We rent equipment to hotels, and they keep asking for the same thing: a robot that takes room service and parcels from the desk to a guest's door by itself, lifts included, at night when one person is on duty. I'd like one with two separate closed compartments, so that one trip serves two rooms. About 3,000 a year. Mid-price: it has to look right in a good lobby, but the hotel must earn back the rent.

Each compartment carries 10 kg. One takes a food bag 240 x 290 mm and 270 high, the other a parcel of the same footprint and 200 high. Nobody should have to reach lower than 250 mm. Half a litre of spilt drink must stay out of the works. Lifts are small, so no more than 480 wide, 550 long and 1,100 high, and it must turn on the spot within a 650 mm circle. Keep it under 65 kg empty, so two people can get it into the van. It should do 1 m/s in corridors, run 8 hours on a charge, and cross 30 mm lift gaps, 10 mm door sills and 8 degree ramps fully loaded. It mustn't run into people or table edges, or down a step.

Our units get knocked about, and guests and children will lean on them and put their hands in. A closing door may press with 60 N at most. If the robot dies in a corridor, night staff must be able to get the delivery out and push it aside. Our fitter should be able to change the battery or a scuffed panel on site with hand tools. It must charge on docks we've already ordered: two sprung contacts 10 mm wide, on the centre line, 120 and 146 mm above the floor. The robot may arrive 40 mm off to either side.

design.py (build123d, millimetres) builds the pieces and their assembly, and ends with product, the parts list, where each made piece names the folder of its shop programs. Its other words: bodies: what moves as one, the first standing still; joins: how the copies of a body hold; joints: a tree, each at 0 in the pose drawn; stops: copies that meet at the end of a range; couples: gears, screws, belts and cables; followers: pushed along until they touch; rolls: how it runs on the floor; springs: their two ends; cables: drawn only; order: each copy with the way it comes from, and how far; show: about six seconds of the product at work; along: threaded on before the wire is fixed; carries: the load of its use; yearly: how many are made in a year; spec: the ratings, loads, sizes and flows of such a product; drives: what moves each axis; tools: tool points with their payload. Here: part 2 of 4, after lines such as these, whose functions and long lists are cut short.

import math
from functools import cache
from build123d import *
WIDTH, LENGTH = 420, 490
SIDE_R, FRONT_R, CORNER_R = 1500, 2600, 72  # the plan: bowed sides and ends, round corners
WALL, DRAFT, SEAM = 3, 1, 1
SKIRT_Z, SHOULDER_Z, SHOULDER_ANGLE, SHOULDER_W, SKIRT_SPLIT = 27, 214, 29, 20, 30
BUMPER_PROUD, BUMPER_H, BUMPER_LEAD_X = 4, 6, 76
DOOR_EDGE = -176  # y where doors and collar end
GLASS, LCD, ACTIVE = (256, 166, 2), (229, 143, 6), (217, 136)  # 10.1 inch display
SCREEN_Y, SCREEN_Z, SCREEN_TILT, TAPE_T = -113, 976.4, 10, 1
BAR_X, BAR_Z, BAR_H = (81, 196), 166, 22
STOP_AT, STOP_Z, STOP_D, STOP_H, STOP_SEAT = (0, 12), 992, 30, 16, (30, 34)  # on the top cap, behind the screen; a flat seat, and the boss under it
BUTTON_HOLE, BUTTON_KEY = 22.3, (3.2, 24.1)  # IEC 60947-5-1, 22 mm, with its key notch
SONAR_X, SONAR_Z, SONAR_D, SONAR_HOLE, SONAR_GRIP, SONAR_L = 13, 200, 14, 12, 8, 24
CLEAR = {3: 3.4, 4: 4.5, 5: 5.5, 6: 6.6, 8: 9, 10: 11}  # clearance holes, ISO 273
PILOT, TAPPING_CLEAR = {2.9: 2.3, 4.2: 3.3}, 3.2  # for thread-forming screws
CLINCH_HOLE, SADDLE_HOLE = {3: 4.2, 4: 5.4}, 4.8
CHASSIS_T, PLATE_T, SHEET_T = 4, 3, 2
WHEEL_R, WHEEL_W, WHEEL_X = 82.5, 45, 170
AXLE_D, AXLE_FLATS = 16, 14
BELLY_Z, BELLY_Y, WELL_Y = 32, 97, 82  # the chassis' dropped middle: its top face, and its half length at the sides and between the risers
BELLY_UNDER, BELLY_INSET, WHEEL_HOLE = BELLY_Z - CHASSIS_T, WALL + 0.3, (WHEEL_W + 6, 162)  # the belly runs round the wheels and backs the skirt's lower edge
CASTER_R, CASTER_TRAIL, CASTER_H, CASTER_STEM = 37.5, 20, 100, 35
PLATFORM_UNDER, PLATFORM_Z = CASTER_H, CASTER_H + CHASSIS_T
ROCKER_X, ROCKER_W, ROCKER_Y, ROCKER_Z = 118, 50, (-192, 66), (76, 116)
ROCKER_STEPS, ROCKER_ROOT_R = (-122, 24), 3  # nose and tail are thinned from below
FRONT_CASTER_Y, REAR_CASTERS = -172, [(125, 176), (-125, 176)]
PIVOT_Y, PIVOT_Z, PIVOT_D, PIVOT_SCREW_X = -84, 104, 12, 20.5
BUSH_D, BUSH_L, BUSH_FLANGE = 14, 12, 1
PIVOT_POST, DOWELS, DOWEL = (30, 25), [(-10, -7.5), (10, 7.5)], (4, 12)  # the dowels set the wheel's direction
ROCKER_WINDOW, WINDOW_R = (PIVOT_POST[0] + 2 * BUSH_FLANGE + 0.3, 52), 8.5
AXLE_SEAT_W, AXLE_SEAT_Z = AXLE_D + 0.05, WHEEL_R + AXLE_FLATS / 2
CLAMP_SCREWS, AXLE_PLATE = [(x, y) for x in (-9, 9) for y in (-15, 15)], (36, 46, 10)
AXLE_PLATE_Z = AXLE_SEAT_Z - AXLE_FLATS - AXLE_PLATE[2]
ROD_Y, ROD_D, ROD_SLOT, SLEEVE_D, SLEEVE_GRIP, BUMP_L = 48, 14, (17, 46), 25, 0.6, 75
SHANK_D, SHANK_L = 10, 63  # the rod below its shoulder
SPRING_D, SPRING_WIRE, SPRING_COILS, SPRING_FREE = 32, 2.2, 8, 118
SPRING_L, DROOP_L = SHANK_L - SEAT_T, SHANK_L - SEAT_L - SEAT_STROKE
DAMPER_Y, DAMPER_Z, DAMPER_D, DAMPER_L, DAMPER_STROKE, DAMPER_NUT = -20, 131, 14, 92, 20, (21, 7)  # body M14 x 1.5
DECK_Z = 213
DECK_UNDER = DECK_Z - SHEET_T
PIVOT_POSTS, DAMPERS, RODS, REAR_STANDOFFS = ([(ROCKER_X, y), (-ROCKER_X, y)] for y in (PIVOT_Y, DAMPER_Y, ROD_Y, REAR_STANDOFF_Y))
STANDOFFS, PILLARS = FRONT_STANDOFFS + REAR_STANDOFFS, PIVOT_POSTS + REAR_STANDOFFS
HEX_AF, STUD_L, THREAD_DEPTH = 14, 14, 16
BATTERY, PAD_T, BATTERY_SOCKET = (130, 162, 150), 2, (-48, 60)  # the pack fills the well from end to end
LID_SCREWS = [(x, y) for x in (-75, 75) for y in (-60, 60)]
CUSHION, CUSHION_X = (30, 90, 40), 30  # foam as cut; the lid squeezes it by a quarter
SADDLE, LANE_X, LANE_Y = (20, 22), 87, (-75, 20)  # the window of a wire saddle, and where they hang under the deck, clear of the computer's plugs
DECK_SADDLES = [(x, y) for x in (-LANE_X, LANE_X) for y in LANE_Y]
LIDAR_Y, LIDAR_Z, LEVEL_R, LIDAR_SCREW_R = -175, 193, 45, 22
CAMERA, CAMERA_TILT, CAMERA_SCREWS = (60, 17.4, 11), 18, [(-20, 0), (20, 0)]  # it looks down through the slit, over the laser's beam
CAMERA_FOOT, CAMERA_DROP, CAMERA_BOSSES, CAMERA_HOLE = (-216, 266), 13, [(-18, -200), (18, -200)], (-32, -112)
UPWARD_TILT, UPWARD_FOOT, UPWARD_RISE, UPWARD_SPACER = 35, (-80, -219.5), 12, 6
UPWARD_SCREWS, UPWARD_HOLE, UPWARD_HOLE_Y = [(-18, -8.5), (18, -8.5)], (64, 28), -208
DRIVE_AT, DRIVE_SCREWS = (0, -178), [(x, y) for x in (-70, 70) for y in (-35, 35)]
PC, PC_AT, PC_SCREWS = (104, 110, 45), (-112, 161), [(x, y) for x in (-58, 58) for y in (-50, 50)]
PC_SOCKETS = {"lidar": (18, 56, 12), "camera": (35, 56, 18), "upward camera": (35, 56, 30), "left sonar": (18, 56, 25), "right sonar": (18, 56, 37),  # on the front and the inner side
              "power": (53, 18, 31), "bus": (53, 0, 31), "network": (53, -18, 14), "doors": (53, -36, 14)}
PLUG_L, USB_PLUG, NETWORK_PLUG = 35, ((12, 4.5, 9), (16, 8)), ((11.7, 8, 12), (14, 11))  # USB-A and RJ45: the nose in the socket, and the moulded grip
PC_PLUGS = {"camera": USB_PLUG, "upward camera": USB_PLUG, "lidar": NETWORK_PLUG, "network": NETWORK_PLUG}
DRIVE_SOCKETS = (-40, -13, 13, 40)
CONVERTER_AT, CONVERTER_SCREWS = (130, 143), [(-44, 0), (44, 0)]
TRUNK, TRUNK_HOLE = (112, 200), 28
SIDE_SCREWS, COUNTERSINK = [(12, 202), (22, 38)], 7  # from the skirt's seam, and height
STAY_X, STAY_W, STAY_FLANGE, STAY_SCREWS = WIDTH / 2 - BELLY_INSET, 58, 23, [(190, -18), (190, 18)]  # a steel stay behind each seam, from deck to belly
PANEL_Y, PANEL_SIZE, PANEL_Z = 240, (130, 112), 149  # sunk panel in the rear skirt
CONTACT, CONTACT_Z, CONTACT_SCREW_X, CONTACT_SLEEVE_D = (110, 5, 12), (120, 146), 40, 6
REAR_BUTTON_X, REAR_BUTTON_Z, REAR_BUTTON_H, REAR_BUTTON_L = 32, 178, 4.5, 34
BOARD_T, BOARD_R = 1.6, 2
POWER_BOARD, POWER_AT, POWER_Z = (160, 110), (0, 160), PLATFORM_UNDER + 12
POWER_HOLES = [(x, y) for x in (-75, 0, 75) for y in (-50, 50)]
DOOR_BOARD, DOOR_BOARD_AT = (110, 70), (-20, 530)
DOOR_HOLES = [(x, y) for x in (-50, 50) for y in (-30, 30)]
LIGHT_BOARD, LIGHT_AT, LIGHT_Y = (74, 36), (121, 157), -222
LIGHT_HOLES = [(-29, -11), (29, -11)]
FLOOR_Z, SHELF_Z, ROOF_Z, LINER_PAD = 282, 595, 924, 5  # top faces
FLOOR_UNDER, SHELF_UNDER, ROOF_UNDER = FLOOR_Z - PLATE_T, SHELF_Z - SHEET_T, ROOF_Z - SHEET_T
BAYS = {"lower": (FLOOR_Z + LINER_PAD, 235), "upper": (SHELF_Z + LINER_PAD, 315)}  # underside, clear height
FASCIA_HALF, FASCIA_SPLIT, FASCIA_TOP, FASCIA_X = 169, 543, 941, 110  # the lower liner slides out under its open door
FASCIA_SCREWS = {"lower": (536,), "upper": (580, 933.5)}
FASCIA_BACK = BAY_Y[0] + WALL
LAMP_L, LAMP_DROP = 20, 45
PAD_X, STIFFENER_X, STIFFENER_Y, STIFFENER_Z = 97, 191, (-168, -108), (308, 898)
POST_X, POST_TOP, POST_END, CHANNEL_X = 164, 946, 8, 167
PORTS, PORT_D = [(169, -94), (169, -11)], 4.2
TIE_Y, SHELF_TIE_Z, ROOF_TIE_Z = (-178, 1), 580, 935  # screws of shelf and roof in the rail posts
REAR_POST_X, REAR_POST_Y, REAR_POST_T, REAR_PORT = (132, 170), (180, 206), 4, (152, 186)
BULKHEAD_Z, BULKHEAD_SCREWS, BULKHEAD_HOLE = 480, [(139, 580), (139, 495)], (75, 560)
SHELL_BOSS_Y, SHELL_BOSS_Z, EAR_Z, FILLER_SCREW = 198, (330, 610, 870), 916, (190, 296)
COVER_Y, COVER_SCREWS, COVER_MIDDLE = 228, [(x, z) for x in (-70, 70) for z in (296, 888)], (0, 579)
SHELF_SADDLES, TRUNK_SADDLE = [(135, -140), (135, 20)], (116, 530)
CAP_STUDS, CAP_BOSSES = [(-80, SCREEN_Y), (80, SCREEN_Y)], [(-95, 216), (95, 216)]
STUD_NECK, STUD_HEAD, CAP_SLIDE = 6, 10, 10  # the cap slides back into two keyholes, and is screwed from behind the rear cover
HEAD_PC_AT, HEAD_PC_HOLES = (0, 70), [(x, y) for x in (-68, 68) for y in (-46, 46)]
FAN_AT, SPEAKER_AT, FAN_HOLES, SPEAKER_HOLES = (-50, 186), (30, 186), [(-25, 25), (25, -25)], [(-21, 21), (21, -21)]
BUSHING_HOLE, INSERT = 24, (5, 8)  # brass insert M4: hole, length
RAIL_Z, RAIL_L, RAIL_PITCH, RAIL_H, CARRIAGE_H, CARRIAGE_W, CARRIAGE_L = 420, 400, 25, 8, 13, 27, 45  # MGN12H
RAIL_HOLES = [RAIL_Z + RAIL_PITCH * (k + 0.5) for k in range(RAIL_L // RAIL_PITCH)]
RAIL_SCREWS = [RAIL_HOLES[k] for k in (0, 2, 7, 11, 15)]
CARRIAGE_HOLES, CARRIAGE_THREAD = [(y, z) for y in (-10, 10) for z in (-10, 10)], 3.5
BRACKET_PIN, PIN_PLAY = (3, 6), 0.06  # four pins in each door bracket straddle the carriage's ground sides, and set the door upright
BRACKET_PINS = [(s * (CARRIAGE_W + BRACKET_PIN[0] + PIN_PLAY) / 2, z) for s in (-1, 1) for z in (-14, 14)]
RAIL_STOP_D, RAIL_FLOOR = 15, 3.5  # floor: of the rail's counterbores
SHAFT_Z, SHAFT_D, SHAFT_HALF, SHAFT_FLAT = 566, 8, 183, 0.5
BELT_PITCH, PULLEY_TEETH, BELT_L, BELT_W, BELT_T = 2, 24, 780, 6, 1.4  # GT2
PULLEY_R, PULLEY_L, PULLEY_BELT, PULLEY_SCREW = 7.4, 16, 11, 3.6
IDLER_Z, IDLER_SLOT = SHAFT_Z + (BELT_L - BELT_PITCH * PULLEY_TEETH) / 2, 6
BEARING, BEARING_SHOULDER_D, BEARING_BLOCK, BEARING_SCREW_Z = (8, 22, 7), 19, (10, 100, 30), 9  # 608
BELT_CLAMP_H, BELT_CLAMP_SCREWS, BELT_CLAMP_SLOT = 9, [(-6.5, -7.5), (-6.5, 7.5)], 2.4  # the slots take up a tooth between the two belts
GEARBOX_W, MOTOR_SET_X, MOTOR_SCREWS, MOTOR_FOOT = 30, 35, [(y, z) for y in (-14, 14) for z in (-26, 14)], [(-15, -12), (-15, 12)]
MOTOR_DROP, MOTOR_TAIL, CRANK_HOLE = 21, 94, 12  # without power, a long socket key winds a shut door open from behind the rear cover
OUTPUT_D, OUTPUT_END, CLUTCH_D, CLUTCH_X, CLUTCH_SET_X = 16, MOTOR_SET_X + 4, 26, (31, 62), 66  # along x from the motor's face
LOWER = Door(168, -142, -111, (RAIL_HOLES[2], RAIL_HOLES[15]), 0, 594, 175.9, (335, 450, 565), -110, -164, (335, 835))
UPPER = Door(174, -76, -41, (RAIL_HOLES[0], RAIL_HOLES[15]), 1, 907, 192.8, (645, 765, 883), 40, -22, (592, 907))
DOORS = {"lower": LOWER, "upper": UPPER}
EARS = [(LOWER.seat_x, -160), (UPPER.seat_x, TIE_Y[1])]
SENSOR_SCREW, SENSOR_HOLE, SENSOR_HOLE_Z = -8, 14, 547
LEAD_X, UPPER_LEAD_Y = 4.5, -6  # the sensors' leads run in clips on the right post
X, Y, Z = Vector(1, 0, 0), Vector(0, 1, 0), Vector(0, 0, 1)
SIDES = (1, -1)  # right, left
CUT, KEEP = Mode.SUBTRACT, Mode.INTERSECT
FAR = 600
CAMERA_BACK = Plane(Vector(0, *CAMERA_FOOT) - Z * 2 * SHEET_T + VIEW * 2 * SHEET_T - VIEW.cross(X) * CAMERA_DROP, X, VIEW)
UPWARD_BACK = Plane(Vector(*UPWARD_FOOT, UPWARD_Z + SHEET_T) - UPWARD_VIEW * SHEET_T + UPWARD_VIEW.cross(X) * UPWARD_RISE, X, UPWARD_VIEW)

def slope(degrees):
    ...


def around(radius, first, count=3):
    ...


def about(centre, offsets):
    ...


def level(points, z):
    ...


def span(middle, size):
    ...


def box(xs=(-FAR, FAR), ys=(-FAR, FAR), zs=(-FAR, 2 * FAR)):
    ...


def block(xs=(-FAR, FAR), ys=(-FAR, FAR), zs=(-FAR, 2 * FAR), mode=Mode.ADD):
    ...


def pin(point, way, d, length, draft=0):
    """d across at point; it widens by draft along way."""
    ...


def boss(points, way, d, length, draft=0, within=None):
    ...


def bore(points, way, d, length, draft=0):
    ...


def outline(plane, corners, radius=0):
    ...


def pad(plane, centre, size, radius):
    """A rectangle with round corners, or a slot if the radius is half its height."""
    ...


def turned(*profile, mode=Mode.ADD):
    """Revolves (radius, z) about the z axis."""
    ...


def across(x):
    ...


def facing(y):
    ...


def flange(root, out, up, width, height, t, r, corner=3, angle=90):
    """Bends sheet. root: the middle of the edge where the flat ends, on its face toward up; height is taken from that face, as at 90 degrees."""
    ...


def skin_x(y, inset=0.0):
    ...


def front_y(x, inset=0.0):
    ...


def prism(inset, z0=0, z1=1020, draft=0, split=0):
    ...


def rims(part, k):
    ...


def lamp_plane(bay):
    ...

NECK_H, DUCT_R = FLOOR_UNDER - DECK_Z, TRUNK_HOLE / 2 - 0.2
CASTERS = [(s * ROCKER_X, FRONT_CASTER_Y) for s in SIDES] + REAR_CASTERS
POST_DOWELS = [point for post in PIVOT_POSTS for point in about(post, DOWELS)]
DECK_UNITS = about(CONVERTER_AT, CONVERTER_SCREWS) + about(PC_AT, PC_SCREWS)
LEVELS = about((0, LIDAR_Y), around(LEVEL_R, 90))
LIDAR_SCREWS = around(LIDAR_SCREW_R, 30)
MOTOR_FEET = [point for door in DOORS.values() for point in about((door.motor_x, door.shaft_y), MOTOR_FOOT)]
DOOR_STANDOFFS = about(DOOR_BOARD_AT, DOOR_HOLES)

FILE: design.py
def make_shelf():
    t = SHEET_T
    half, front, back = POST_X - 2 * t, FASCIA_BACK + 2 * t, REAR_POST_Y[0] - 2 * t
    with BuildPart() as shelf:
        block((-half, half), (front, back), (SHELF_UNDER, SHELF_Z))
        flange((0, front, SHELF_UNDER), -Y, -Z, 280, SHELF_UNDER - FASCIA_SCREWS["lower"][0] + 6.5, t, t)
        flange((0, back, SHELF_UNDER), Y, -Z, 294, SHELF_UNDER - BULKHEAD_Z, t, t)
        for s in SIDES:
            for y in TIE_Y:
                flange((s * half, y, SHELF_UNDER), s * X, -Z, 16, SHELF_UNDER - SHELF_TIE_Z + 8, t, t)
                bore([(s * POST_X, y, SHELF_TIE_Z)], -s * X, CLEAR[4], t)
        bore([(s * FASCIA_X, FASCIA_BACK, FASCIA_SCREWS[bay][0]) for s in SIDES for bay in BAYS], Y, CLINCH_HOLE[4], t)
        bore(level(MOTOR_FEET, SHELF_Z), -Z, CLEAR[4], t)
        bore(level(SHELF_SADDLES, SHELF_Z), -Z, SADDLE_HOLE, t)
        bore([(door.motor_x + CLUTCH_SET_X, door.shaft_y, SHELF_Z) for door in DOORS.values()], -Z, 10, t)  # for the key of the set screws
        for d, points in ((CLEAR[4], [(s * x, z) for s in SIDES for x, z in BULKHEAD_SCREWS]), (CLINCH_HOLE[3], DOOR_STANDOFFS), (BUSHING_HOLE, [BULKHEAD_HOLE]),
                          (CLINCH_HOLE[4], [COVER_MIDDLE]), (SADDLE_HOLE, [TRUNK_SADDLE]),
                          (CRANK_HOLE, [(door.motor_x + GEARBOX_W / 2, SHAFT_Z - MOTOR_DROP) for door in DOORS.values()])):
            bore([(x, REAR_POST_Y[0], z) for x, z in points], -Y, d, t)
    return shelf.part


def make_roof():
    t = SHEET_T
    half, front, back = POST_X - 2 * t, FASCIA_BACK + 2 * t, COVER_Y - 2 * t
    with BuildPart() as roof:
        corners = [(half, front), (half, back - 24), (half - 24, back)]
        extrude(outline(Plane.XY.offset(ROOF_UNDER), corners + [(-x, y) for x, y in reversed(corners)]), t, dir=Z)
        flange((0, front, ROOF_Z), -Y, Z, 280, FASCIA_TOP + 1 - ROOF_Z, t, t)
        flange((0, back, ROOF_UNDER), Y, -Z, 170, 44, t, t)
        for s in SIDES:
            for y in TIE_Y:
                flange((s * half, y, ROOF_Z), s * X, Z, 16, ROOF_TIE_Z + 8 - ROOF_Z, t, t)
                bore([(s * POST_X, y, ROOF_TIE_Z)], -s * X, CLEAR[4], t)
        bore([(s * FASCIA_X, FASCIA_BACK, FASCIA_SCREWS["upper"][1]) for s in SIDES], Y, CLINCH_HOLE[4], t)
        bore([(x, COVER_Y, z) for x, z in COVER_SCREWS if z > SHELF_Z], -Y, CLINCH_HOLE[4], t)
        for d, points in ((STUD_HEAD + 1.5, [(x, y - CAP_SLIDE) for x, y in CAP_STUDS]), (CLEAR[4], CAP_BOSSES), (CLEAR[5], [(s * REAR_PORT[0], REAR_PORT[1]) for s in SIDES]),
                          (CLINCH_HOLE[3], about(HEAD_PC_AT, HEAD_PC_HOLES) + about(FAN_AT, FAN_HOLES) + about(SPEAKER_AT, SPEAKER_HOLES)),
                          (56, [FAN_AT]), (44, [SPEAKER_AT]), (BUSHING_HOLE, [ROOF_HOLE])):
            bore(level(points, ROOF_Z), -Z, d, t)
        for x, y in CAP_STUDS:
            slot = STUD_NECK + 0.6
            extrude(pad(Plane.XY.offset(ROOF_Z), (x, y - CAP_SLIDE / 2 + 0.5), (slot, slot + CAP_SLIDE + 1), slot / 2), -t, mode=CUT)
    return roof.part


ROOF_HOLE = (TRUNK[0] + 4, TRUNK[1] - 6)


def door_bracket(door, corners, tab_z, tab_way, tab_length):
    """The web lies on the carriage; its tab is screwed to the door's wing."""
    t, r = SHEET_T, 1
    root = DOOR_EDGE + t + r
    with BuildPart() as bracket:
        with BuildSketch(across(door.bracket_x)) as web:
            add(outline(Plane.XY, [(root, tab_z[0])] + corners + [(root, tab_z[1])]))
            fillet([v for v in web.vertices() if v.X > root + 0.1], 3)
        extrude(amount=t, dir=X)
        flange((door.bracket_x + t * (tab_way > 0), root, sum(tab_z) / 2), -Y, tab_way * X, tab_z[1] - tab_z[0], tab_length, t, r, corner=2)
        bore([(door.boss_x, DOOR_EDGE, z) for z in door.boss_z], Y, TAPPING_CLEAR, t)
        for d, points in ((CLEAR[3], CARRIAGE_HOLES), (BRACKET_PIN[0], BRACKET_PINS)):
            bore([(door.bracket_x, y, z) for y, z in about((door.rail_y, door.carriage_z), points)], X, d, t)
        for point in about((door.strand_y, door.clamp_z), BELT_CLAMP_SCREWS):
            extrude(pad(across(door.bracket_x), point, (TAPPING_CLEAR, TAPPING_CLEAR + BELT_CLAMP_SLOT), TAPPING_CLEAR / 2), t, dir=X, mode=CUT)
    return bracket.part


@cache
def make_right_lower_bracket():
    back = LOWER.strand_y - 2
    return door_bracket(LOWER, [(-155, 322), (back, 480), (back, LOWER.clamp_z + 13), (-150, LOWER.clamp_z + 13)], (322, 580), -1, 11)


@cache
def make_right_upper_bracket():
    finger, tip = span(UPPER.clamp_z, 26), UPPER.sensor_y + 6
    return door_bracket(UPPER, [(-150, 632), (-56, 750), (-56, finger[0]), (tip, finger[0]), (tip, finger[1]), (-90, finger[1]), (-120, 894)], (632, 894), 1, 7)


def make_left_lower_bracket():
    return mirror(make_right_lower_bracket(), Plane.YZ)


def make_left_upper_bracket():
    return mirror(make_right_upper_bracket(), Plane.YZ)


def make_motor_bracket():
    t, top = SHEET_T, SHELF_UNDER - SHAFT_Z
    with BuildPart() as bracket:
        extrude(pad(Plane.YZ, (0, 0), (42, 66), 3), -t)
        block(zs=(-FAR, top - 2 * t), mode=KEEP)
        flange((-t, 0, top - 2 * t), Z, -X, 42, 21, t, t)
        bore([(0, 0, 0)], -X, 16, t)
        bore([(0, y, z) for y, z in MOTOR_SCREWS], -X, CLEAR[3], t)
        bore(level(MOTOR_FOOT, top), -Z, CLINCH_HOLE[4], t)
    return bracket.part


# ================================================================ extruded and cut
def rail_post_section():
    steps = [(LOWER.seat_x, FASCIA_BACK), (LOWER.seat_x, -128), (CHANNEL_X, -126), (CHANNEL_X, -100), (UPPER.seat_x, -100), (UPPER.seat_x, -68),
             (CHANNEL_X, -66), (CHANNEL_X, -29), (UPPER.seat_x, -29), (UPPER.seat_x, POST_END), (POST_X, POST_END), (POST_X, FASCIA_BACK)]
    with BuildSketch() as section:
        add(outline(Plane.XY, steps, 0.6))
        with Locations(PORTS):
            Circle(PORT_D / 2, mode=CUT)
    return section.sketch


def post_holes(sensors):
    """Diameter, y and z; 3 and 4 are threads."""
    holes = [(3, door.rail_y, z) for door in DOORS.values() for z in RAIL_SCREWS]
    holes += [(4, y, z) for y in TIE_Y for z in (SHELF_TIE_Z, ROOF_TIE_Z)] + [(4, y, EAR_Z) for _, y in EARS]
    holes += [(4, UPPER.rail_y, SHAFT_Z + s * BEARING_SCREW_Z) for s in SIDES] + [(BEARING_SHOULDER_D, door.shaft_y, SHAFT_Z) for door in DOORS.values()]
    if sensors:
        holes += [(3, door.sensor_y, z + SENSOR_SCREW) for door in DOORS.values() for z in door.sensor_z] + [(SENSOR_HOLE, LOWER.sensor_y, SENSOR_HOLE_Z)]
    return holes


def rail_post(sensors):
    with BuildPart() as post:
        extrude(Pos(0, 0, FLOOR_Z) * rail_post_section(), POST_TOP - FLOOR_Z, dir=Z)
        bore(level(PORTS, FLOOR_Z), Z, 5, THREAD_DEPTH)
        add([pin((POST_X, y, z), X, d, 12) for d, y, z in post_holes(sensors)], mode=CUT)
        for door in DOORS.values():  # the idler rises in a slot to tension the belt
            extrude(pad(across(POST_X), (door.shaft_y, IDLER_Z), (CLEAR[5], CLEAR[5] + IDLER_SLOT), CLEAR[5] / 2), 4, mode=CUT)
    return post.part


def make_right_rail_post():
    return rail_post(True)


def make_left_rail_post():
    return mirror(rail_post(False), Plane.YZ)


def rear_post_section():
    (x0, x1), (y0, y1), t = REAR_POST_X, REAR_POST_Y, REAR_POST_T
    px, py = REAR_PORT
    with BuildSketch() as section:
        add(outline(Plane.XY, [(x0, y0), (x1, y0), (x1, y1), (x1 - t, y1), (x1 - t, y0 + t), (px + 5.5, y0 + t), (px + 5.5, py + 5.5), (px - 5.5, py + 5.5), (px - 5.5, y0 + t), (x0, y0 + t)], 1))
        with Locations(REAR_PORT):
            Circle(PORT_D / 2, mode=CUT)
    return section.sketch


@cache
def make_right_rear_post():
    with BuildPart() as post:
        extrude(Pos(0, 0, FLOOR_Z) * rear_post_section(), ROOF_UNDER - FLOOR_Z, dir=Z)
        bore(level([REAR_PORT], FLOOR_Z), Z, 5, THREAD_DEPTH)
        bore(level([REAR_PORT], ROOF_UNDER), -Z, 5, THREAD_DEPTH)
        bore([(x, REAR_POST_Y[0], z) for x, z in BULKHEAD_SCREWS], Y, 4, REAR_POST_T)
        bore([(REAR_POST_X[1], SHELL_BOSS_Y, z) for z in SHELL_BOSS_Z], -X, CLEAR[4], REAR_POST_T)
    return post.part


def make_left_rear_post():
    return mirror(make_right_rear_post(), Plane.YZ)


def blind(points, way, d, depth, core, drilled):
    """A blind thread or reamed hole, and the drill's hole and point beyond it."""
    bore(points, way, d, depth)
    for point in points:
        add([pin(point, way, core, drilled), Solid.make_cone(core / 2, 0, core / 2 / slope(59), Plane(origin=Vector(point) + way * drilled, z_dir=way))], mode=CUT)


def tapped(points, way, d, depth, drilled):
    blind(points, way, d, depth, TAP_DRILL[d], drilled)


TAP_DRILL = {3: 2.5, 4: 3.3, 5: 4.2, 6: 5, 8: 6.8}
PILLAR_THREAD, ROD_THREAD, AXLE_THREAD = (THREAD_DEPTH, THREAD_DEPTH + 4), (THREAD_DEPTH - 2, THREAD_DEPTH + 2), (17, 20)  # tapped, drilled
DOWEL_DEPTH = DOWEL[1] - CHASSIS_T + 1


def make_pivot_post():
    """It stands between belly and deck, and the tower's front pillar is screwed into its head."""
    width, depth = PIVOT_POST
    with BuildPart() as post:
        block(span(0, width), span(0, depth), (BELLY_Z, DECK_UNDER))
        bore([(-width / 2, 0, PIVOT_Z)], X, BUSH_D, width)
        tapped([(0, 0, BELLY_Z)], Z, 8, *PILLAR_THREAD)
        tapped([(0, 0, DECK_UNDER)], -Z, 8, *PILLAR_THREAD)
        blind(level(DOWELS, BELLY_Z), Z, DOWEL[0], DOWEL_DEPTH, DOWEL[0] - 0.2, DOWEL_DEPTH + 0.5)
    return post.part


def make_axle_plate():
    """It presses the axle's flat into the rocker's groove."""
    with BuildPart() as plate:
        block(span(0, AXLE_PLATE[0]), span(0, AXLE_PLATE[1]), (AXLE_PLATE_Z, AXLE_PLATE_Z + AXLE_PLATE[2]))
        bore(level(CLAMP_SCREWS, AXLE_PLATE_Z), Z, CLEAR[6], AXLE_PLATE[2])
    return plate.part


def make_battery_cushion():
    with BuildPart() as cushion:
        Box(*CUSHION)
    return cushion.part


def sleeve(length, outside, inside):
    with BuildPart() as part:
        turned((inside / 2, 0), (outside / 2, 0), (outside / 2, length), (inside / 2, length))
    return part.part


def make_droop_stop():
    return sleeve(DROOP_L, SLEEVE_D, SHANK_D - SLEEVE_GRIP)


def make_bump_stop():
    return sleeve(BUMP_L, SLEEVE_D, ROD_D - SLEEVE_GRIP)


def make_rocker_spring():
    return sleeve(SPRING_L, SPRING_D, SPRING_D - 2 * SPRING_WIRE)


def stiffener_section():
    """A box behind the side shell's free edge; it also closes the slot. Its two beads set the thickness of the elastic adhesive."""
    (front, back), bead, wall = STIFFENER_Y, 4, 1.5
    at_skin = lambda y, inset: (skin_x(y, WALL + inset), y)
    with BuildSketch() as section:
        add(outline(Plane.XY, [(STIFFENER_X, front), at_skin(front, 0), at_skin(front + bead, 0), at_skin(front + bead + 1, 1),
                               at_skin(back - bead - 1, 1), at_skin(back - bead, 0), at_skin(back, 0), (STIFFENER_X, back)], 0.5))
        near, far = front + bead + 3, back - wall
        add(outline(Plane.XY, [(STIFFENER_X + wall, near), at_skin(near, 1 + wall), at_skin(far, 1 + wall), (STIFFENER_X + wall, far)], 1), mode=CUT)
    return section.sketch


def make_shell_stiffener():
    with BuildPart() as stiffener:
        extrude(Pos(0, 0, STIFFENER_Z[0]) * stiffener_section(), STIFFENER_Z[1] - STIFFENER_Z[0], dir=Z)
    return stiffener.part


def make_charging_bar():
    with BuildPart() as bar:
        block(span(0, CONTACT[0]), (0, CONTACT[1]), span(0, CONTACT[2]))
        bore([(s * CONTACT_SCREW_X, 0, 0) for s in SIDES], Y, 4, CONTACT[1])
    return bar.part


PAD_R, TAPE_R = 4, 3
LINER_PAD_SIZE, BATTERY_PAD = (300, 24, LINER_PAD), (BATTERY[0] - 4, BATTERY[1] - 8, PAD_T)
TAPE, TAPE_WINDOW = (GLASS[0] - 2, GLASS[1] - 2, TAPE_T), (LCD[0] + 6, LCD[1] + 8)


def die_cut(size, radius, hole=None):
    with BuildPart() as part:
        with BuildSketch():
            RectangleRounded(*size[:2], radius)
            if hole:
                RectangleRounded(*hole, radius, mode=CUT)
        extrude(amount=size[2])
    return part.part


def make_liner_pad():
    return die_cut(LINER_PAD_SIZE, PAD_R)


def make_battery_pad():
    return die_cut(BATTERY_PAD, PAD_R)


def make_screen_tape():
    return die_cut(TAPE, TAPE_R, TAPE_WINDOW)


# ================================================================ turned and milled
STANDOFF_L, ROD_L, END_CHAMFER = DECK_UNDER - PLATFORM_Z, DECK_UNDER - BELLY_Z, 0.5
RELIEF_W, RELIEF_D = 2, 6.2
HEX_CORNERS = HEX_AF / math.cos(math.radians(30))


def hex_bar(length):
    extrude(outline(Plane.XY, around(HEX_CORNERS / 2, 0, 6)), length, dir=Z)


def make_standoff():
    with BuildPart() as standoff:
        hex_bar(STANDOFF_L)
        tapped([(0, 0, 0)], Z, 8, *PILLAR_THREAD)
        tapped([(0, 0, STANDOFF_L)], -Z, 8, *PILLAR_THREAD)
    return standoff.part


def make_neck_pillar():
    with BuildPart() as pillar:
        hex_bar(NECK_H)
        turned((0, 0), (RELIEF_D / 2, 0), (RELIEF_D / 2, -RELIEF_W), (4, -RELIEF_W), (4, 1 - STUD_L), (3, -STUD_L), (0, -STUD_L))
        tapped([(0, 0, NECK_H)], -Z, 8, *PILLAR_THREAD)
    return pillar.part


def make_stop_rod():
    with BuildPart() as rod:
        turned((0, 0), (SHANK_D / 2, 0), (SHANK_D / 2, SHANK_L), (ROD_D / 2, SHANK_L), (ROD_D / 2, ROD_L), (0, ROD_L))
        chamfer(rims(rod, 0) + rims(rod, -1), END_CHAMFER)
        tapped([(0, 0, 0)], Z, 6, *ROD_THREAD)
        tapped([(0, 0, ROD_L)], -Z, 6, *ROD_THREAD)
    return rod.part


def make_rocker():
    """Milled from below in one set-up. The groove is shallower than the axle's flats, so that the plate squeezes the axle."""
    (bottom, top), (slot, slot_end) = ROCKER_Z, ROD_SLOT
    with BuildPart() as rocker:
        block(span(0, ROCKER_W), ROCKER_Y, ROCKER_Z)
        for step, way in zip(ROCKER_STEPS, (-1, 1)):
            extrude(pad(Plane.YZ, (step + way * 50, CASTER_H - 50), (100, 100), ROCKER_ROOT_R), ROCKER_W, both=True, mode=CUT)
        block(ys=span(0, AXLE_SEAT_W), zs=(bottom, AXLE_SEAT_Z), mode=CUT)
        extrude(pad(Plane.XY.offset(top), (0, PIVOT_Y), ROCKER_WINDOW, WINDOW_R), bottom - top, mode=CUT)
        extrude(pad(Plane.XY.offset(top), (0, slot_end + 20), (slot, slot + 40), slot / 2), CASTER_H - top, mode=CUT)
        bore([(0, FRONT_CASTER_Y, CASTER_H)], Z, CLEAR[10], top - CASTER_H)
        tapped(level(CLAMP_SCREWS, bottom), Z, 6, *AXLE_THREAD)
        bore([(-ROCKER_W / 2, PIVOT_Y, PIVOT_Z)], X, PIVOT_D, ROCKER_W)
        bore([(PIVOT_SCREW_X, PIVOT_Y, top)], -Z, 4, top - PIVOT_Z)
    return rocker.part


SHAFT_FLATS = [(-SHAFT_HALF, -POST_X - 2), *(span(abs(door.motor_x + CLUTCH_SET_X), 12) for door in DOORS.values()), (POST_X + 2, SHAFT_HALF)]  # one shaft serves both doors


def make_cross_shaft():
    with BuildPart() as shaft:
        boss([(-SHAFT_HALF, 0, 0)], X, SHAFT_D, 2 * SHAFT_HALF)
        for xs in SHAFT_FLATS:
            block(xs, zs=(SHAFT_D / 2 - SHAFT_FLAT, SHAFT_D), mode=CUT)
    return shaft.part


BEARING_Y = (UPPER.shaft_y - LOWER.shaft_y) / 2


def make_bearing_block():
    """Both seats are bored in one set-up; the post closes them. z = 0 is the face on the post."""
    t, length, width = BEARING_BLOCK
    with BuildPart() as part:
        block(span(0, length), span(0, width), (-t, 0))
        seats = [(s * BEARING_Y, 0, 0) for s in SIDES]
        bore(seats, -Z, BEARING[1], BEARING[2])
        bore(seats, -Z, BEARING_SHOULDER_D, t)
        chamfer([e for e in part.edges().filter_by(GeomType.CIRCLE).group_by(Axis.Z)[-1]], END_CHAMFER)
        bore([(0, s * BEARING_SCREW_Z, 0) for s in SIDES], -Z, CLEAR[4], t)
    return part.part


# ================================================================ boards
def bare_board(size, holes):
    with BuildPart() as board:
        with BuildSketch():
            RectangleRounded(*size, BOARD_R)
            with Locations(holes):
                Circle(1.6, mode=CUT)
        extrude(amount=BOARD_T)
    return board.part


def make_power_board():
    return bare_board(POWER_BOARD, POWER_HOLES)


def make_door_board():
    return bare_board(DOOR_BOARD, DOOR_HOLES)


def make_light_board():
    return bare_board(LIGHT_BOARD, LIGHT_HOLES)


# ================================================================ bought units unless they lie in the skin
def make_hub_stator():
    """6.5 inch hub servo; its axis is z, the hollow axle points to -z, and the brake sits on the other side."""
    end = ROCKER_X - ROCKER_W / 2 - WHEEL_X
    with BuildPart() as stator:
        turned((4.7, end), (AXLE_D / 2, end), (AXLE_D / 2, -13), (54, -13), (54, 13), (32, 13), (32, 26), (0, 26), (0, end + 10), (4.7, end + 10))
        for s in SIDES:
            block((s * AXLE_FLATS / 2, s * AXLE_D), zs=(end, end + ROCKER_W + 2), mode=CUT)
    return stator.part


def make_hub_rotor():
    half, r = WHEEL_W / 2 - 1, AXLE_D / 2 + 0.05
    with BuildPart() as rotor:
        turned((r, -half), (16, -half), (20, 3 - half), (56, 3 - half), (58, -half), (65, -half), (65, half), (58, half), (56, half - 3), (38, half - 3), (35, 30), (0, 30),
               (0, 26.1), (32.5, 26.1), (32.5, 15), (54.5, 15), (54.5, -15), (12, -15), (12, -13.1), (r, -13.1))
        boss(level(around(50, 0, 6), half - 3), Z, 7, 2)
    return rotor.part


def make_tyre():
    with BuildPart() as tyre:
        turned((65, -WHEEL_W / 2), (WHEEL_R, -WHEEL_W / 2), (WHEEL_R, WHEEL_W / 2), (65, WHEEL_W / 2))
        fillet([e for e in tyre.edges().filter_by(GeomType.CIRCLE) if e.radius > 70], 8)
        for z in (-8, 8):
            turned((WHEEL_R - 2, z - 1), (WHEEL_R + 1, z - 1.5), (WHEEL_R + 1, z + 1.5), (WHEEL_R - 2, z + 1), mode=CUT)
    return tyre.part


def make_caster_stem():
    """z = 0 is its seat."""
    with BuildPart() as stem:
        turned((0, -15), (9, -15), (9, -13.1), (5, -13.1), (5, -7.9), (19, -7.9), (19, -5), (5, -5), (5, CASTER_STEM - 1), (4, CASTER_STEM), (0, CASTER_STEM))
        extrude(outline(Plane.XY, around(11, 0, 6)), 5, dir=-Z)
    return stem.part


def make_caster_fork():
    axle = CASTER_R - CASTER_H
    with BuildPart() as fork:
        turned((5.05, -13), (22, -13), (22, -8), (5.05, -8))
        for s in SIDES:
            extrude(outline(across(s * 13.5), [(-15, -10), (15, -10), (CASTER_TRAIL + 9, axle - 8), (CASTER_TRAIL - 8, axle - 8)], 2), 2.5, dir=s * X)
        boss([(-18, CASTER_TRAIL, axle)], X, 6, 36)
    return fork.part


def make_caster_wheel():
    r = CASTER_R
    with BuildPart() as wheel:
        turned((3.05, -13.4), (8, -13.4), (8, -8), (r - 11, -8), (r - 9, -12), (r, -12), (r, 12), (r - 9, 12), (r - 11, 8), (8, 8), (8, 13.4), (3.05, 13.4))
        fillet([e for e in wheel.edges().filter_by(GeomType.CIRCLE) if e.radius > r - 1], 6)
    return wheel.part


def make_pivot_bush():
    bore_r, r, end = PIVOT_D / 2 + 0.03, BUSH_D / 2 + 0.025, BUSH_FLANGE - BUSH_L
    with BuildPart() as bush:
        turned((bore_r, end), (r - 0.4, end), (r, end + 0.5), (r, 0), (10, 0), (10, BUSH_FLANGE), (bore_r, BUSH_FLANGE))
    return bush.part


def make_damper():
    """z = 0 is its lower end; the piston is drawn at mid stroke."""
    with BuildPart() as damper:
        turned((2.55, 0), (DAMPER_D / 2 - 1, 0), (DAMPER_D / 2, 1), (DAMPER_D / 2, DAMPER_L - 1), (DAMPER_D / 2 - 1, DAMPER_L), (0, DAMPER_L),
               (0, DAMPER_STROKE + 16), (4.55, DAMPER_STROKE + 16), (4.55, 10), (2.55, 10))
    return damper.part


def make_damper_plunger():
    tip, piston = ROCKER_Z[1] - DAMPER_Z, 10 + DAMPER_STROKE / 2
    with BuildPart() as plunger:
        turned((0, tip), (2, tip), (5, tip + 1), (5, tip + 4), (2.5, tip + 4), (2.5, piston), (4.5, piston), (4.5, piston + 6), (0, piston + 6))
    return plunger.part


def make_dowel(d, length):
    """ISO 2338"""
    with BuildPart() as dowel:
        Cylinder(d / 2, length, align=(Align.CENTER, Align.CENTER, Align.MIN))
        chamfer(dowel.edges().filter_by(GeomType.CIRCLE), d / 10)
    return dowel.part


def make_battery():
    with BuildPart() as battery:
        extrude(pad(Plane.XY, (0, 0), BATTERY[:2], 6), BATTERY[2])
        top = BATTERY[2]
        block(span(BATTERY_SOCKET[0], 16), span(BATTERY_SOCKET[1], 20), (top, top + 12))
        handle = [(-48, top), (-30, top + 16), (30, top + 16), (48, top), (45, top), (29, top + 14), (-29, top + 14), (-45, top)]
        extrude(outline(Plane.YZ, handle), 10, both=True)
    return battery.part


def finned_case(size, base, screws, fins):
    with BuildPart() as case:
        extrude(pad(Plane.XY, (0, 0), base, 3), PLATE_T)
        block(span(0, size[0]), span(0, size[1]), (0, size[2]))
        for x in fins:
            block(span(x, 4), zs=(size[2] - 6, size[2]), mode=CUT)
        bore(level(screws, 0), Z, CLEAR[3], PLATE_T)
    return case.part


def make_servo_drive():
    with BuildPart() as drive:
        add(finned_case((124, 97, 31), (150, 97), DRIVE_SCREWS, range(-48, 49, 8)))
        for x in DRIVE_SOCKETS:
            block(span(x, 16), (24, 38), (25, 35))
    return drive.part

def pc_port(name):
    """The face of a socket, with z pointing out of it."""
    point = Vector(PC_SOCKETS[name])
    way = X if point.X > PC[0] / 2 else Y
    return Plane(point + way * 3, Z.cross(way), way).location


def plug_nose(kind):
    width, height, length = kind[0]
    return box(span(0, width), span(0, height), (-length, 0))


def make_plug(kind):
    with BuildPart() as plug:
        add(plug_nose(kind))
        extrude(pad(Plane.XY, (0, 0), kind[1], 2), PLUG_L - 10)
        boss([(0, 0, PLUG_L)], -Z, 6, 10, 4)  # strain relief
    return plug.part


def make_navigation_computer():
    with BuildPart() as computer:
        add(finned_case(PC, (126, PC[1]), PC_SCREWS, range(-42, 43, 7)))
        for x, y, z in PC_SOCKETS.values():
            block(*(span(v, 6 if v > PC[0] / 2 else 13) for v in (x, y)), span(z, 10))
        add([pc_port(name) * plug_nose(kind) for name, kind in PC_PLUGS.items()], mode=CUT)
    return computer.part


def make_converter():
    return finned_case((74, 74, 30), (100, 74), CONVERTER_SCREWS, range(-30, 31, 10))


def make_laser_scanner():
    with BuildPart() as scanner:
        turned((0, 0), (30, 0), (30, 28), (27.5, 30), (25.5, 52), (23, 55), (0, 55))
        bore(level(LIDAR_SCREWS, 0), Z, 3, 7)
    return scanner.part


def make_depth_camera():
    """z = 0 is its back."""
    with BuildPart() as camera:
        extrude(pad(Plane.XY, (0, 0), CAMERA[:2], 4), CAMERA[2])
        bore([(x, 0, CAMERA[2]) for x in (-20, 0, 20)], -Z, 8, 0.6)  # two lenses and the projector
        bore(level(CAMERA_SCREWS, 0), Z, 3, 5)
    return camera.part


def push_button(head, height, length):
    """22 mm panel button; z = 0 is the panel's face."""
    with BuildPart() as button:
        turned((0, -length), (9.5, -length), (9.5, -14), (11, -14), (11, 0), (14, 0), (14, 2), (9, 3), (9, height - 7 * (head > 20)),
               *([(head / 2, height - 7), (head / 2, height - 3), (head / 2 - 5, height - 0.8)] if head > 20 else []), (0, height))
        block((0, BUTTON_KEY[1] - BUTTON_HOLE / 2 - 0.3), span(0, BUTTON_KEY[0] - 0.3), (-2.5, 0))
    return button.part


def make_stop_button():
    return push_button(STOP_D, STOP_H, 36)


def make_main_switch():
    return push_button(18, REAR_BUTTON_H, REAR_BUTTON_L)


def make_key_switch():
    with BuildPart() as switch:
        add(make_main_switch())
        turned((5.5, REAR_BUTTON_H - 1), (6, REAR_BUTTON_H - 1), (6, REAR_BUTTON_H), (5.5, REAR_BUTTON_H), mode=CUT)  # round the lock's barrel
        block(span(0, 8), span(0, 2), (-12, REAR_BUTTON_H), mode=CUT)  # keyway
    return switch.part


def thin_nut(d, flats, height):
    with BuildPart() as part:
        extrude(outline(Plane.XY, around(flats / math.sqrt(3), 0, 6)), height, dir=Z)
        bore([(0, 0, 0)], Z, d, height)
    return part.part


def make_ultrasonic_sensor():
    with BuildPart() as sensor:
        r = SONAR_HOLE / 2
        turned((0, 0), (SONAR_D / 2, 0), (SONAR_D / 2, 1), (r + 0.2, 1), (r + 0.2, SONAR_GRIP), (r + 0.8, SONAR_GRIP), (r - 0.5, 13), (r - 0.5, SONAR_L), (0, SONAR_L))
    return sensor.part


def make_bumper_strip():
    with BuildPart() as strip:
        add(prism(-BUMPER_PROUD, SKIRT_Z, SKIRT_Z + BUMPER_H))
        fillet(rims(strip, 0) + rims(strip, -1), 2.5)
        add(prism(0, split=SKIRT_SPLIT), mode=CUT)
        block(ys=(-FAR, -2), mode=KEEP)
    return strip.part


def make_screen_glass():
    with BuildPart() as glass:
        extrude(pad(Plane.XY, (0, 0), GLASS[:2], 3), -GLASS[2])
        block(span(0, ACTIVE[0]), span(0, ACTIVE[1]), mode=CUT)
    return glass.part


def make_display():
    with BuildPart() as display:
        block(span(0, ACTIVE[0]), span(0, ACTIVE[1]), (-GLASS[2], 0))
        block(span(0, LCD[0]), span(0, LCD[1]), (-GLASS[2] - LCD[2], -GLASS[2]))
    return display.part


def make_screen_computer():
    with BuildPart() as computer:
        add(bare_board((146, 102), HEAD_PC_HOLES))
        block((-22, 22), (-18, 26), (BOARD_T, 14))  # heat sink
        for x in range(-16, 17, 8):
            block(span(x, 4), zs=(5, 14), mode=CUT)
        block((-16, 16), (-48, -40), (BOARD_T, 8))  # sockets
        block((-52, 56), (38, 50), (BOARD_T, 12))
        for s in SIDES:
            block((s * 52, s * 70), (-15, 15), (BOARD_T, 6))  # radio modules
    return computer.part


def make_fan():
    with BuildPart() as fan:
        extrude(pad(Plane.XY, (0, 0), (60, 60), 4), 15)
        bore([(0, 0, 0)], Z, 57, 15)
        boss([(0, 0, 0)], Z, 26, 14)
        with PolarLocations(0, 4):
            block((10, 29.5), (-1.5, 1.5), (0, 2))
        with PolarLocations(0, 7):
            add(Pos(19.5, 0, 8) * Rot(40, 0, 0) * box((-8, 8), (-6, 6), (-0.5, 0.5)))
        bore(level(FAN_HOLES, 0), Z, CLEAR[3], 15)
    return fan.part


def make_speaker():
    with BuildPart() as speaker:
        extrude(pad(Plane.XY, (0, 0), (52, 52), 5), 2)
        turned((0, 0), (23, 0), (23, 3), (15, 12), (15, 20), (0, 20))
        turned((0, 0), (20, 0), (7, 7), (0, 5), mode=CUT)
        bore(level(SPEAKER_HOLES, 0), Z, CLEAR[3], 2)
    return speaker.part


def make_antenna():
    return die_cut((20, 80, 9), 8)


def make_bay_lamp():
    with BuildPart() as lamp:
        turned((0, -LAMP_L), (9.5, -LAMP_L), (9.5, -14), (11.6, -WALL), (11, -WALL), (11, 0), (19, 0), (18, 2.5), (0, 4))
    return lamp.part


def grommet(hole, wall):
    r = hole / 2
    with BuildPart() as part:
        turned((r - 1.5, -wall - 1.5), (r, -wall - 1.5), (r + 0.7, -wall), (r, -wall), (r, 0), (r + 1.5, 0), (r + 1.5, 1.2), (r - 1.5, 1.2))
    return part.part


def make_wire_saddle():
    width, height = SADDLE
    r = SADDLE_HOLE / 2
    with BuildPart() as saddle:
        extrude(pad(Plane.XZ, (0, height / 2 + 1.5), (width + 3, height + 3), 3), 2.5, both=True)
        extrude(pad(Plane.XZ, (0, height / 2 + 1.5), SADDLE, 1.5), 2.5, both=True, mode=CUT)
        block(span(0, 1), zs=(height, FAR), mode=CUT)
        turned((0, 0), (r - 0.1, 0), (r - 0.1, -SHEET_T), (r + 0.6, -SHEET_T), (1, -SHEET_T - 3.5), (0, -SHEET_T - 3.5))
    return saddle.part


def make_lead_clip():
    with BuildPart() as clip:
        block((0, LEAD_X + 2.5), span(0, 8), span(0, 12))
        bore([(LEAD_X, 0, -6)], Z, 2.6, 12)
        block((LEAD_X, FAR), span(0, 1.6), mode=CUT)
    return clip.part


def make_cap_stud():
    """z = 0 is its shoulder."""
    neck = SHEET_T + 0.3
    with BuildPart() as stud:
        turned((0, -6), (2, -6), (2, 0), (STUD_NECK / 2, 0), (STUD_NECK / 2, neck), (STUD_HEAD / 2, neck), (STUD_HEAD / 2, neck + 0.6), (STUD_HEAD / 2 - 1, neck + 1.5), (0, neck + 1.5))
        extrude(outline(Plane.XY.offset(neck + 1.5), around(1.45, 0, 6)), 2, dir=-Z, mode=CUT)
    return stud.part


def make_rail():
    """MGN12: x out of its seat, z along it."""
    with BuildPart() as rail:
        block((0, RAIL_H), (-6, 6), (RAIL_Z, RAIL_Z + RAIL_L))
        for s in SIDES:
            block((4.5, 6.5), (s * 5, s * 7), mode=CUT)
        bore([(0, 0, z) for z in RAIL_HOLES], X, 3.5, RAIL_H)
        bore([(RAIL_FLOOR, 0, z) for z in RAIL_HOLES], X, 6, RAIL_H)
    return rail.part


def make_carriage():
    with BuildPart() as carriage:
        block((3, CARRIAGE_H), span(0, CARRIAGE_W), span(0, CARRIAGE_L))
        block((0, RAIL_H + 0.05), span(0, 12.1), mode=CUT)
        for s in SIDES:
            block((4.55, 6.45), (s * 5.05, s * 7), span(0, CARRIAGE_L))
        bore([(CARRIAGE_H, y, z) for y, z in CARRIAGE_HOLES], -X, 3, CARRIAGE_THREAD)
    return carriage.part


def make_rail_stop():
    with BuildPart() as stop:
        # the steel bush that the screw clamps is one with its rubber
        turned((1.6, RAIL_FLOOR - RAIL_H), (2.9, RAIL_FLOOR - RAIL_H), (2.9, 0), (RAIL_STOP_D / 2, 0), (RAIL_STOP_D / 2, 4), (3.2, 4), (3.2, 2), (1.6, 2))
    return stop.part


def grooves(z, length):
    bore(level(around(PULLEY_R - 0.15, 0, PULLEY_TEETH), z), Z, 1.2, length)


def make_pulley():
    low, high = span(PULLEY_BELT, BELT_W + 1)
    with BuildPart() as pulley:
        turned((4, 0), (8, 0), (8, low - 0.7), (9, low - 0.7), (9, low), (PULLEY_R, low), (PULLEY_R, high), (9, high), (9, high + 0.7), (6, high + 0.7), (6, PULLEY_L), (4, PULLEY_L))
        grooves(low, high - low)
        bore([(3, 0, PULLEY_SCREW)], X, 3, 6)
    return pulley.part


def make_idler():
    half = BELT_W / 2 + 0.5
    with BuildPart() as idler:
        turned((3.55, -half - 0.7), (9, -half - 0.7), (9, -half), (PULLEY_R, -half), (PULLEY_R, half), (9, half), (9, half + 0.7), (3.55, half + 0.7))
        grooves(-half, 2 * half)
    return idler.part


def make_idler_race():
    with BuildPart() as race:
        turned((2.5, -5), (4.5, -5), (4.5, -4.3), (3.5, -4.3), (3.5, 4.3), (4.5, 4.3), (4.5, 5), (2.5, 5))
    return race.part


def make_belt():
    centres = IDLER_Z - SHAFT_Z
    with BuildPart() as belt:
        with BuildSketch(Plane.YZ), Locations((0, centres / 2)):
            SlotCenterToCenter(centres, 2 * (PULLEY_R + BELT_T), rotation=90)
            SlotCenterToCenter(centres, 2 * PULLEY_R, rotation=90, mode=CUT)
        extrude(amount=BELT_W / 2, both=True)
    return belt.part


def make_door_motor():
    """Worm gearmotor with a hollow output; x = 0 is its mounting face."""
    with BuildPart() as motor:
        extrude(pad(Plane.YZ, (0, -8), (40, 56), 4), GEARBOX_W)
        boss([(GEARBOX_W / 2, 20, -MOTOR_DROP)], Y, 30, 60)
        boss([(GEARBOX_W / 2, 20, -MOTOR_DROP)], Y, 26, MOTOR_TAIL - 20)  # encoder
        extrude(outline(facing(MOTOR_TAIL), about((GEARBOX_W / 2, -MOTOR_DROP), around(3.2, 0, 6))), 7, dir=Y)  # the armature's tail, one with the case
        bore([(0, 0, 0)], X, 12.1, GEARBOX_W)
        bore([(0, y, z) for y, z in MOTOR_SCREWS], X, 3, 7)
    return motor.part


def make_door_motor_output():
    """The cross shaft passes freely through it."""
    r, hub = SHAFT_D / 2 + 0.1, OUTPUT_D / 2
    with BuildPart() as output:
        turned((r, -1.5), (7, -1.5), (7, -0.1), (6, -0.1), (6, GEARBOX_W + 0.1), (hub, GEARBOX_W + 0.1), (hub, OUTPUT_END), (r, OUTPUT_END))
        block((hub - SHAFT_FLAT, hub), zs=(CLUTCH_X[0], OUTPUT_END), mode=CUT)
    return output.part


def make_clutch_housing():
    (near, far), r, hub = CLUTCH_X, CLUTCH_D / 2, OUTPUT_D / 2
    with BuildPart() as housing:
        turned((hub, near), (r, near), (r, far), (6.05, far), (6.05, far - 3), (r - 2, far - 3), (r - 2, OUTPUT_END + 3), (6.05, OUTPUT_END + 3), (6.05, OUTPUT_END), (hub, OUTPUT_END))
        chamfer(rims(housing, 0), END_CHAMFER)
        bore([(hub - 1, 0, MOTOR_SET_X)], X, 3, r)
    return housing.part


def make_clutch_hub():
    # one with its friction plates and their spring
    far, r, hub, end = CLUTCH_X[1], CLUTCH_D / 2 - 2.5, OUTPUT_D / 2, CLUTCH_SET_X + 4
    with BuildPart() as part:
        turned((SHAFT_D / 2, OUTPUT_END + 0.5), (6, OUTPUT_END + 0.5), (6, OUTPUT_END + 3), (r, OUTPUT_END + 3), (r, far - 3), (6, far - 3), (6, far + 0.5), (hub, far + 0.5),
               (hub, end), (SHAFT_D / 2, end))
        chamfer(rims(part, -1), END_CHAMFER)
        bore([(3, 0, CLUTCH_SET_X)], X, 3, hub)
    return part.part


def make_end_sensor():
    with BuildPart() as sensor:
        block((0, 8), (-4, 4), (-12, 12))
        bore([(0, 0, SENSOR_SCREW)], X, 3.2, 8)
    return sensor.part


# ================================================================ standard parts
HEADS = {"ISO7380": {3: (5.7, 1.65, 2), 4: (7.6, 2.2, 2.5), 5: (9.5, 2.75, 3), 6: (10.5, 3.3, 4), 8: (14, 4.4, 5)},
         "ISO4762": {3: (5.5, 3, 2.5), 6: (10, 6, 5)}, "TAPPING": {2.9: (5.5, 2.4, 2), 4.2: (8, 3.5, 3)}}  # across, high, key
NUTS = {5: (8, 4.7, 6.2), 10: (16, 8.4, 11.4)}  # ISO 7040: across flats, hexagon, overall
CLINCH = {3: (6.3, 1.5), 4: (7.9, 2)}


@cache
def make_screw(name):
    standard, size = name.split()[:2]
    d, length = (float(v) for v in size.lstrip("M").split("x"))
    r = d / 2
    with BuildPart() as screw:
        if standard == "ISO4026":
            top, key = 0, r
            turned((0, 0), (r, 0), (r, 0.12 * d - length), (0.77 * r, -length), (0, -length))
        elif standard == "ISO10642":
            top, key = 0, 2 * d / 3
            turned((0, 0), (1.12 * d, 0), (r, -0.62 * d), (r, 0.1 * d - length), (0.8 * r, -length), (0, -length))
        else:
            across_head, top, key = HEADS[standard][d]
            h = across_head / 2
            head = {"ISO7380": [(h, 0.15 * top), (0.91 * h, 0.4 * top), (0.68 * h, 0.78 * top), (0.42 * h, top)], "ISO4762": [(h, 0.9 * top), (0.9 * h, top)],
                    "TAPPING": [(h, 0.58 * top), (0.65 * h, top)]}[standard]
            tip = [(0.1 * d, -length), (r, 0.8 * d - length)] if standard == "TAPPING" else [(0.77 * r, -length), (r, 0.12 * d - length)]
            turned((0, -length), *tip, (r, 0), (h, 0), *head, (0, top))
        extrude(outline(Plane.XY.offset(top), around(key / math.sqrt(3), 0, 6)), 0.55 * (top or d), dir=-Z, mode=CUT)
    return screw.part


@cache
def make_lock_nut(d):
    flats, hexagon, overall = NUTS[d]
    with BuildPart() as nut:
        extrude(outline(Plane.XY, around(flats / math.sqrt(3), 0, 6)), hexagon, dir=Z)
        turned((0, hexagon), (0.47 * flats, hexagon), (0.4 * flats, overall), (0, overall))
        bore([(0, 0, 0)], Z, d, overall)
    return nut.part


@cache
def make_clinch_nut(d):
    body, high = CLINCH[d]
    with BuildPart() as nut:
        turned((d / 2, -0.9), (CLINCH_HOLE[d] / 2, -0.9), (CLINCH_HOLE[d] / 2, 0), (body / 2, 0), (body / 2, high), (d / 2, high))
    return nut.part


def make_insert():
    with BuildPart() as insert:
        turned((2, 0), (INSERT[0] / 2, 0), (INSERT[0] / 2, -INSERT[1]), (2, -INSERT[1]))
    return insert.part


def make_bearing_outer():
    with BuildPart() as ring:
        turned((6.3, 0), (BEARING[1] / 2, 0), (BEARING[1] / 2, BEARING[2]), (6.3, BEARING[2]), (6.3, 5.05), (8.05, 5.05), (8.05, 1.95), (6.3, 1.95))
    return ring.part


def make_bearing_inner():
    # one with its row of balls
    with BuildPart() as ring:
        turned((BEARING[0] / 2, 0), (6.25, 0), (6.25, 2), (8, 2), (8, 5), (6.25, 5), (6.25, BEARING[2]), (BEARING[0] / 2, BEARING[2]))
    return ring.part


# ================================================================ where the copies lie
def seat(point, way, x_dir=None):
    """A place whose z axis points along way."""
    return Plane(origin=point, x_dir=x_dir, z_dir=way).location


def seats(points, way):
    return [seat(point, way) for point in points]


def sideways(x, y, z, way=1):
    """A right and a left place; z points outward, or inward for way = -1, and x upward."""
    return [seat((s * x, y, z), s * way * X, Z) for s in SIDES]


def flipped(x, y, z):
    """A right place, and the left one that a half turn about y gives."""
    return [Pos(x, y, z), Pos(-x, y, z) * Rot(0, 180, 0)]


def both_doors(places):
    return [place for door in DOORS.values() for place in places(door)]


HERE, HALF_TURN = Location(), Rot(0, 0, 180)
LIGHT_BOARDS = [end * seat((s * LIGHT_AT[0], LIGHT_Y + BOARD_T, LIGHT_AT[1]), -Y, X) for end in (HERE, HALF_TURN) for s in SIDES]
POWER_PLACE = Pos(*POWER_AT, POWER_Z)
DOOR_BOARD_PLACE = seat((DOOR_BOARD_AT[0], REAR_POST_Y[0] - SHEET_T + 10, DOOR_BOARD_AT[1]), Y, -X)
HEAD_PC_Z = ROOF_UNDER + 10
CONTACT_SEATS = [(s * CONTACT_SCREW_X, PANEL_Y - WALL, z) for z in CONTACT_Z for s in SIDES]
PC_PLACE = Pos(*PC_AT, DECK_UNDER) * Rot(180, 0, 0)
CASTER_TOPS = level(CASTERS[:2], ROCKER_Z[1]) + level(REAR_CASTERS, PLATFORM_Z)
STRIP_CLIP = Pos(BUMPER_LEAD_X, front_y(BUMPER_LEAD_X, WALL)) * Rot(0, 0, 90 + math.degrees(math.asin(BUMPER_LEAD_X / FRONT_R)))

PLACES = {
    "Caster stem": [Pos(x, y, CASTER_H) for x, y in CASTERS],
    "Caster wheel": [seat((x, y + CASTER_TRAIL, CASTER_R), X) for x, y in CASTERS],
    "Caster washer": [Pos(point) for point in CASTER_TOPS],
    "Caster nut": [Pos(x, y, z + 2) for x, y, z in CASTER_TOPS],
    "Rocker": [Pos(s * ROCKER_X, 0) for s in SIDES],
    "Wheel": sideways(WHEEL_X, 0, WHEEL_R),
    "Pivot post": [Pos(x, y) for x, y in PIVOT_POSTS],
    "Post dowel": [Pos(x, y, BELLY_UNDER) for x, y in POST_DOWELS],
    "Pivot bush": [seat((x + e * PIVOT_POST[0] / 2, y, PIVOT_Z), e * X) for x, y in PIVOT_POSTS for e in SIDES],
    "Pivot pin": sideways(ROCKER_X + ROCKER_W / 2, PIVOT_Y, PIVOT_Z, -1),
    "Stop rod": [Pos(x, y, BELLY_Z) for x, y in RODS],
    "Spring seat": [Pos(x, y, BELLY_Z + SHANK_L) for x, y in RODS],
    "Bump stop": [Pos(x, y, DECK_UNDER - BUMP_L) for x, y in RODS],
    "Damper": [Pos(x, y, DAMPER_Z) for x, y in DAMPERS],
    "Damper nut": [seat((x, y, z), way, Y) for z, way in ((DECK_UNDER, -Z), (DECK_Z, Z)) for x, y in DAMPERS],
    "Seam stay": [HERE, HALF_TURN],
    "Stay nut": [side * place for side in (HERE, HALF_TURN) for place in
                 seats([(STAY_X - SHEET_T, e * y, z) for e in SIDES for y, z in SIDE_SCREWS], -X) + seats(level(STAY_SCREWS, DECK_UNDER - SHEET_T), -Z)],
    "Deck spacer": seats(level(about(UPWARD_FOOT, UPWARD_SCREWS), DECK_Z), -Z),
    "Depth camera": [CAMERA_BACK.location, UPWARD_BACK.location],
    **{piece: [PC_PLACE * pc_port(name) for name in PC_PLUGS if PC_PLUGS[name] == kind] for piece, kind in (("USB plug", USB_PLUG), ("Network plug", NETWORK_PLUG))},
    "Battery holder": [HERE, HALF_TURN],
    "Battery cushion": [Pos(s * CUSHION_X, 0, DECK_Z - CUSHION[2] / 2) for s in SIDES],
    "Deck nut": seats(level(LID_SCREWS, DECK_UNDER), -Z),
    "Small deck nut": seats(level(DECK_UNITS, DECK_Z), Z),
    "Mount nut": seats(level(LEVELS, LIDAR_Z - SHEET_T), -Z),
    "Floor nut": seats([(x, COVER_Y - PLATE_T, z) for x, z in COVER_SCREWS if z < SHELF_Z], -Y),
    "Motor foot nut": seats(level(MOTOR_FEET, SHELF_UNDER - SHEET_T), -Z),
    "Wire saddle": [seat(point, -Z, X) for point in level(DECK_SADDLES, DECK_UNDER) + level(SHELF_SADDLES, SHELF_UNDER)] + [seat((TRUNK_SADDLE[0], REAR_POST_Y[0], TRUNK_SADDLE[1]), Y, X)],
    "Lead clip": [Pos(LOWER.seat_x, LOWER.sensor_y, z) for z in (440, 690)] + [Pos(UPPER.seat_x, UPPER_LEAD_Y, z) for z in (680, 820)]
    + [end * Pos(0, 0, z) * STRIP_CLIP for end in (HERE, HALF_TURN) for z in (55, 122)],
    "Contact sleeve": seats(CONTACT_SEATS, Y),
    "Contact washer": seats(CONTACT_SEATS, -Y),
    "Standoff": [Pos(x, y, PLATFORM_Z) for x, y in STANDOFFS],
    "Neck pillar": [Pos(x, y, DECK_Z) for x, y in PILLARS],
    "Levelling bush": [Pos(x, y, LIDAR_Z) for x, y in LEVELS],
    "Light bar": [end * side for end in (HERE, HALF_TURN) for side in (HERE, Pos(0, 0, 2 * BAR_Z) * Rot(0, 180, 0))],
    "Ultrasonic sensor": seats([(s * SONAR_X, -LENGTH / 2, SONAR_Z) for s in SIDES], Y),
    "Button nut": [seat((*STOP_AT, STOP_Z - WALL), -Z)] + seats([(s * REAR_BUTTON_X, PANEL_Y - WALL, REAR_BUTTON_Z) for s in SIDES], -Y),
    "Charging bar": [Pos(0, PANEL_Y, z) for z in CONTACT_Z],
    "Liner pad": [Pos(s * PAD_X, -25, z) * Rot(0, 0, 90) for z in (FLOOR_Z, SHELF_Z) for s in SIDES],
    "Bay mat": [Pos(0, -28, z + WALL) for z, _ in BAYS.values()],
    "Bay lamp": [lamp_plane(bay).location for bay in BAYS],
    "Cable bushing": [seat((BULKHEAD_HOLE[0], REAR_POST_Y[0], BULKHEAD_HOLE[1]), Y), Pos(*ROOF_HOLE, ROOF_Z), Pos(*CAMERA_HOLE, DECK_Z)],
    "Sensor grommet": [seat((LOWER.seat_x, LOWER.sensor_y, SENSOR_HOLE_Z), X)],
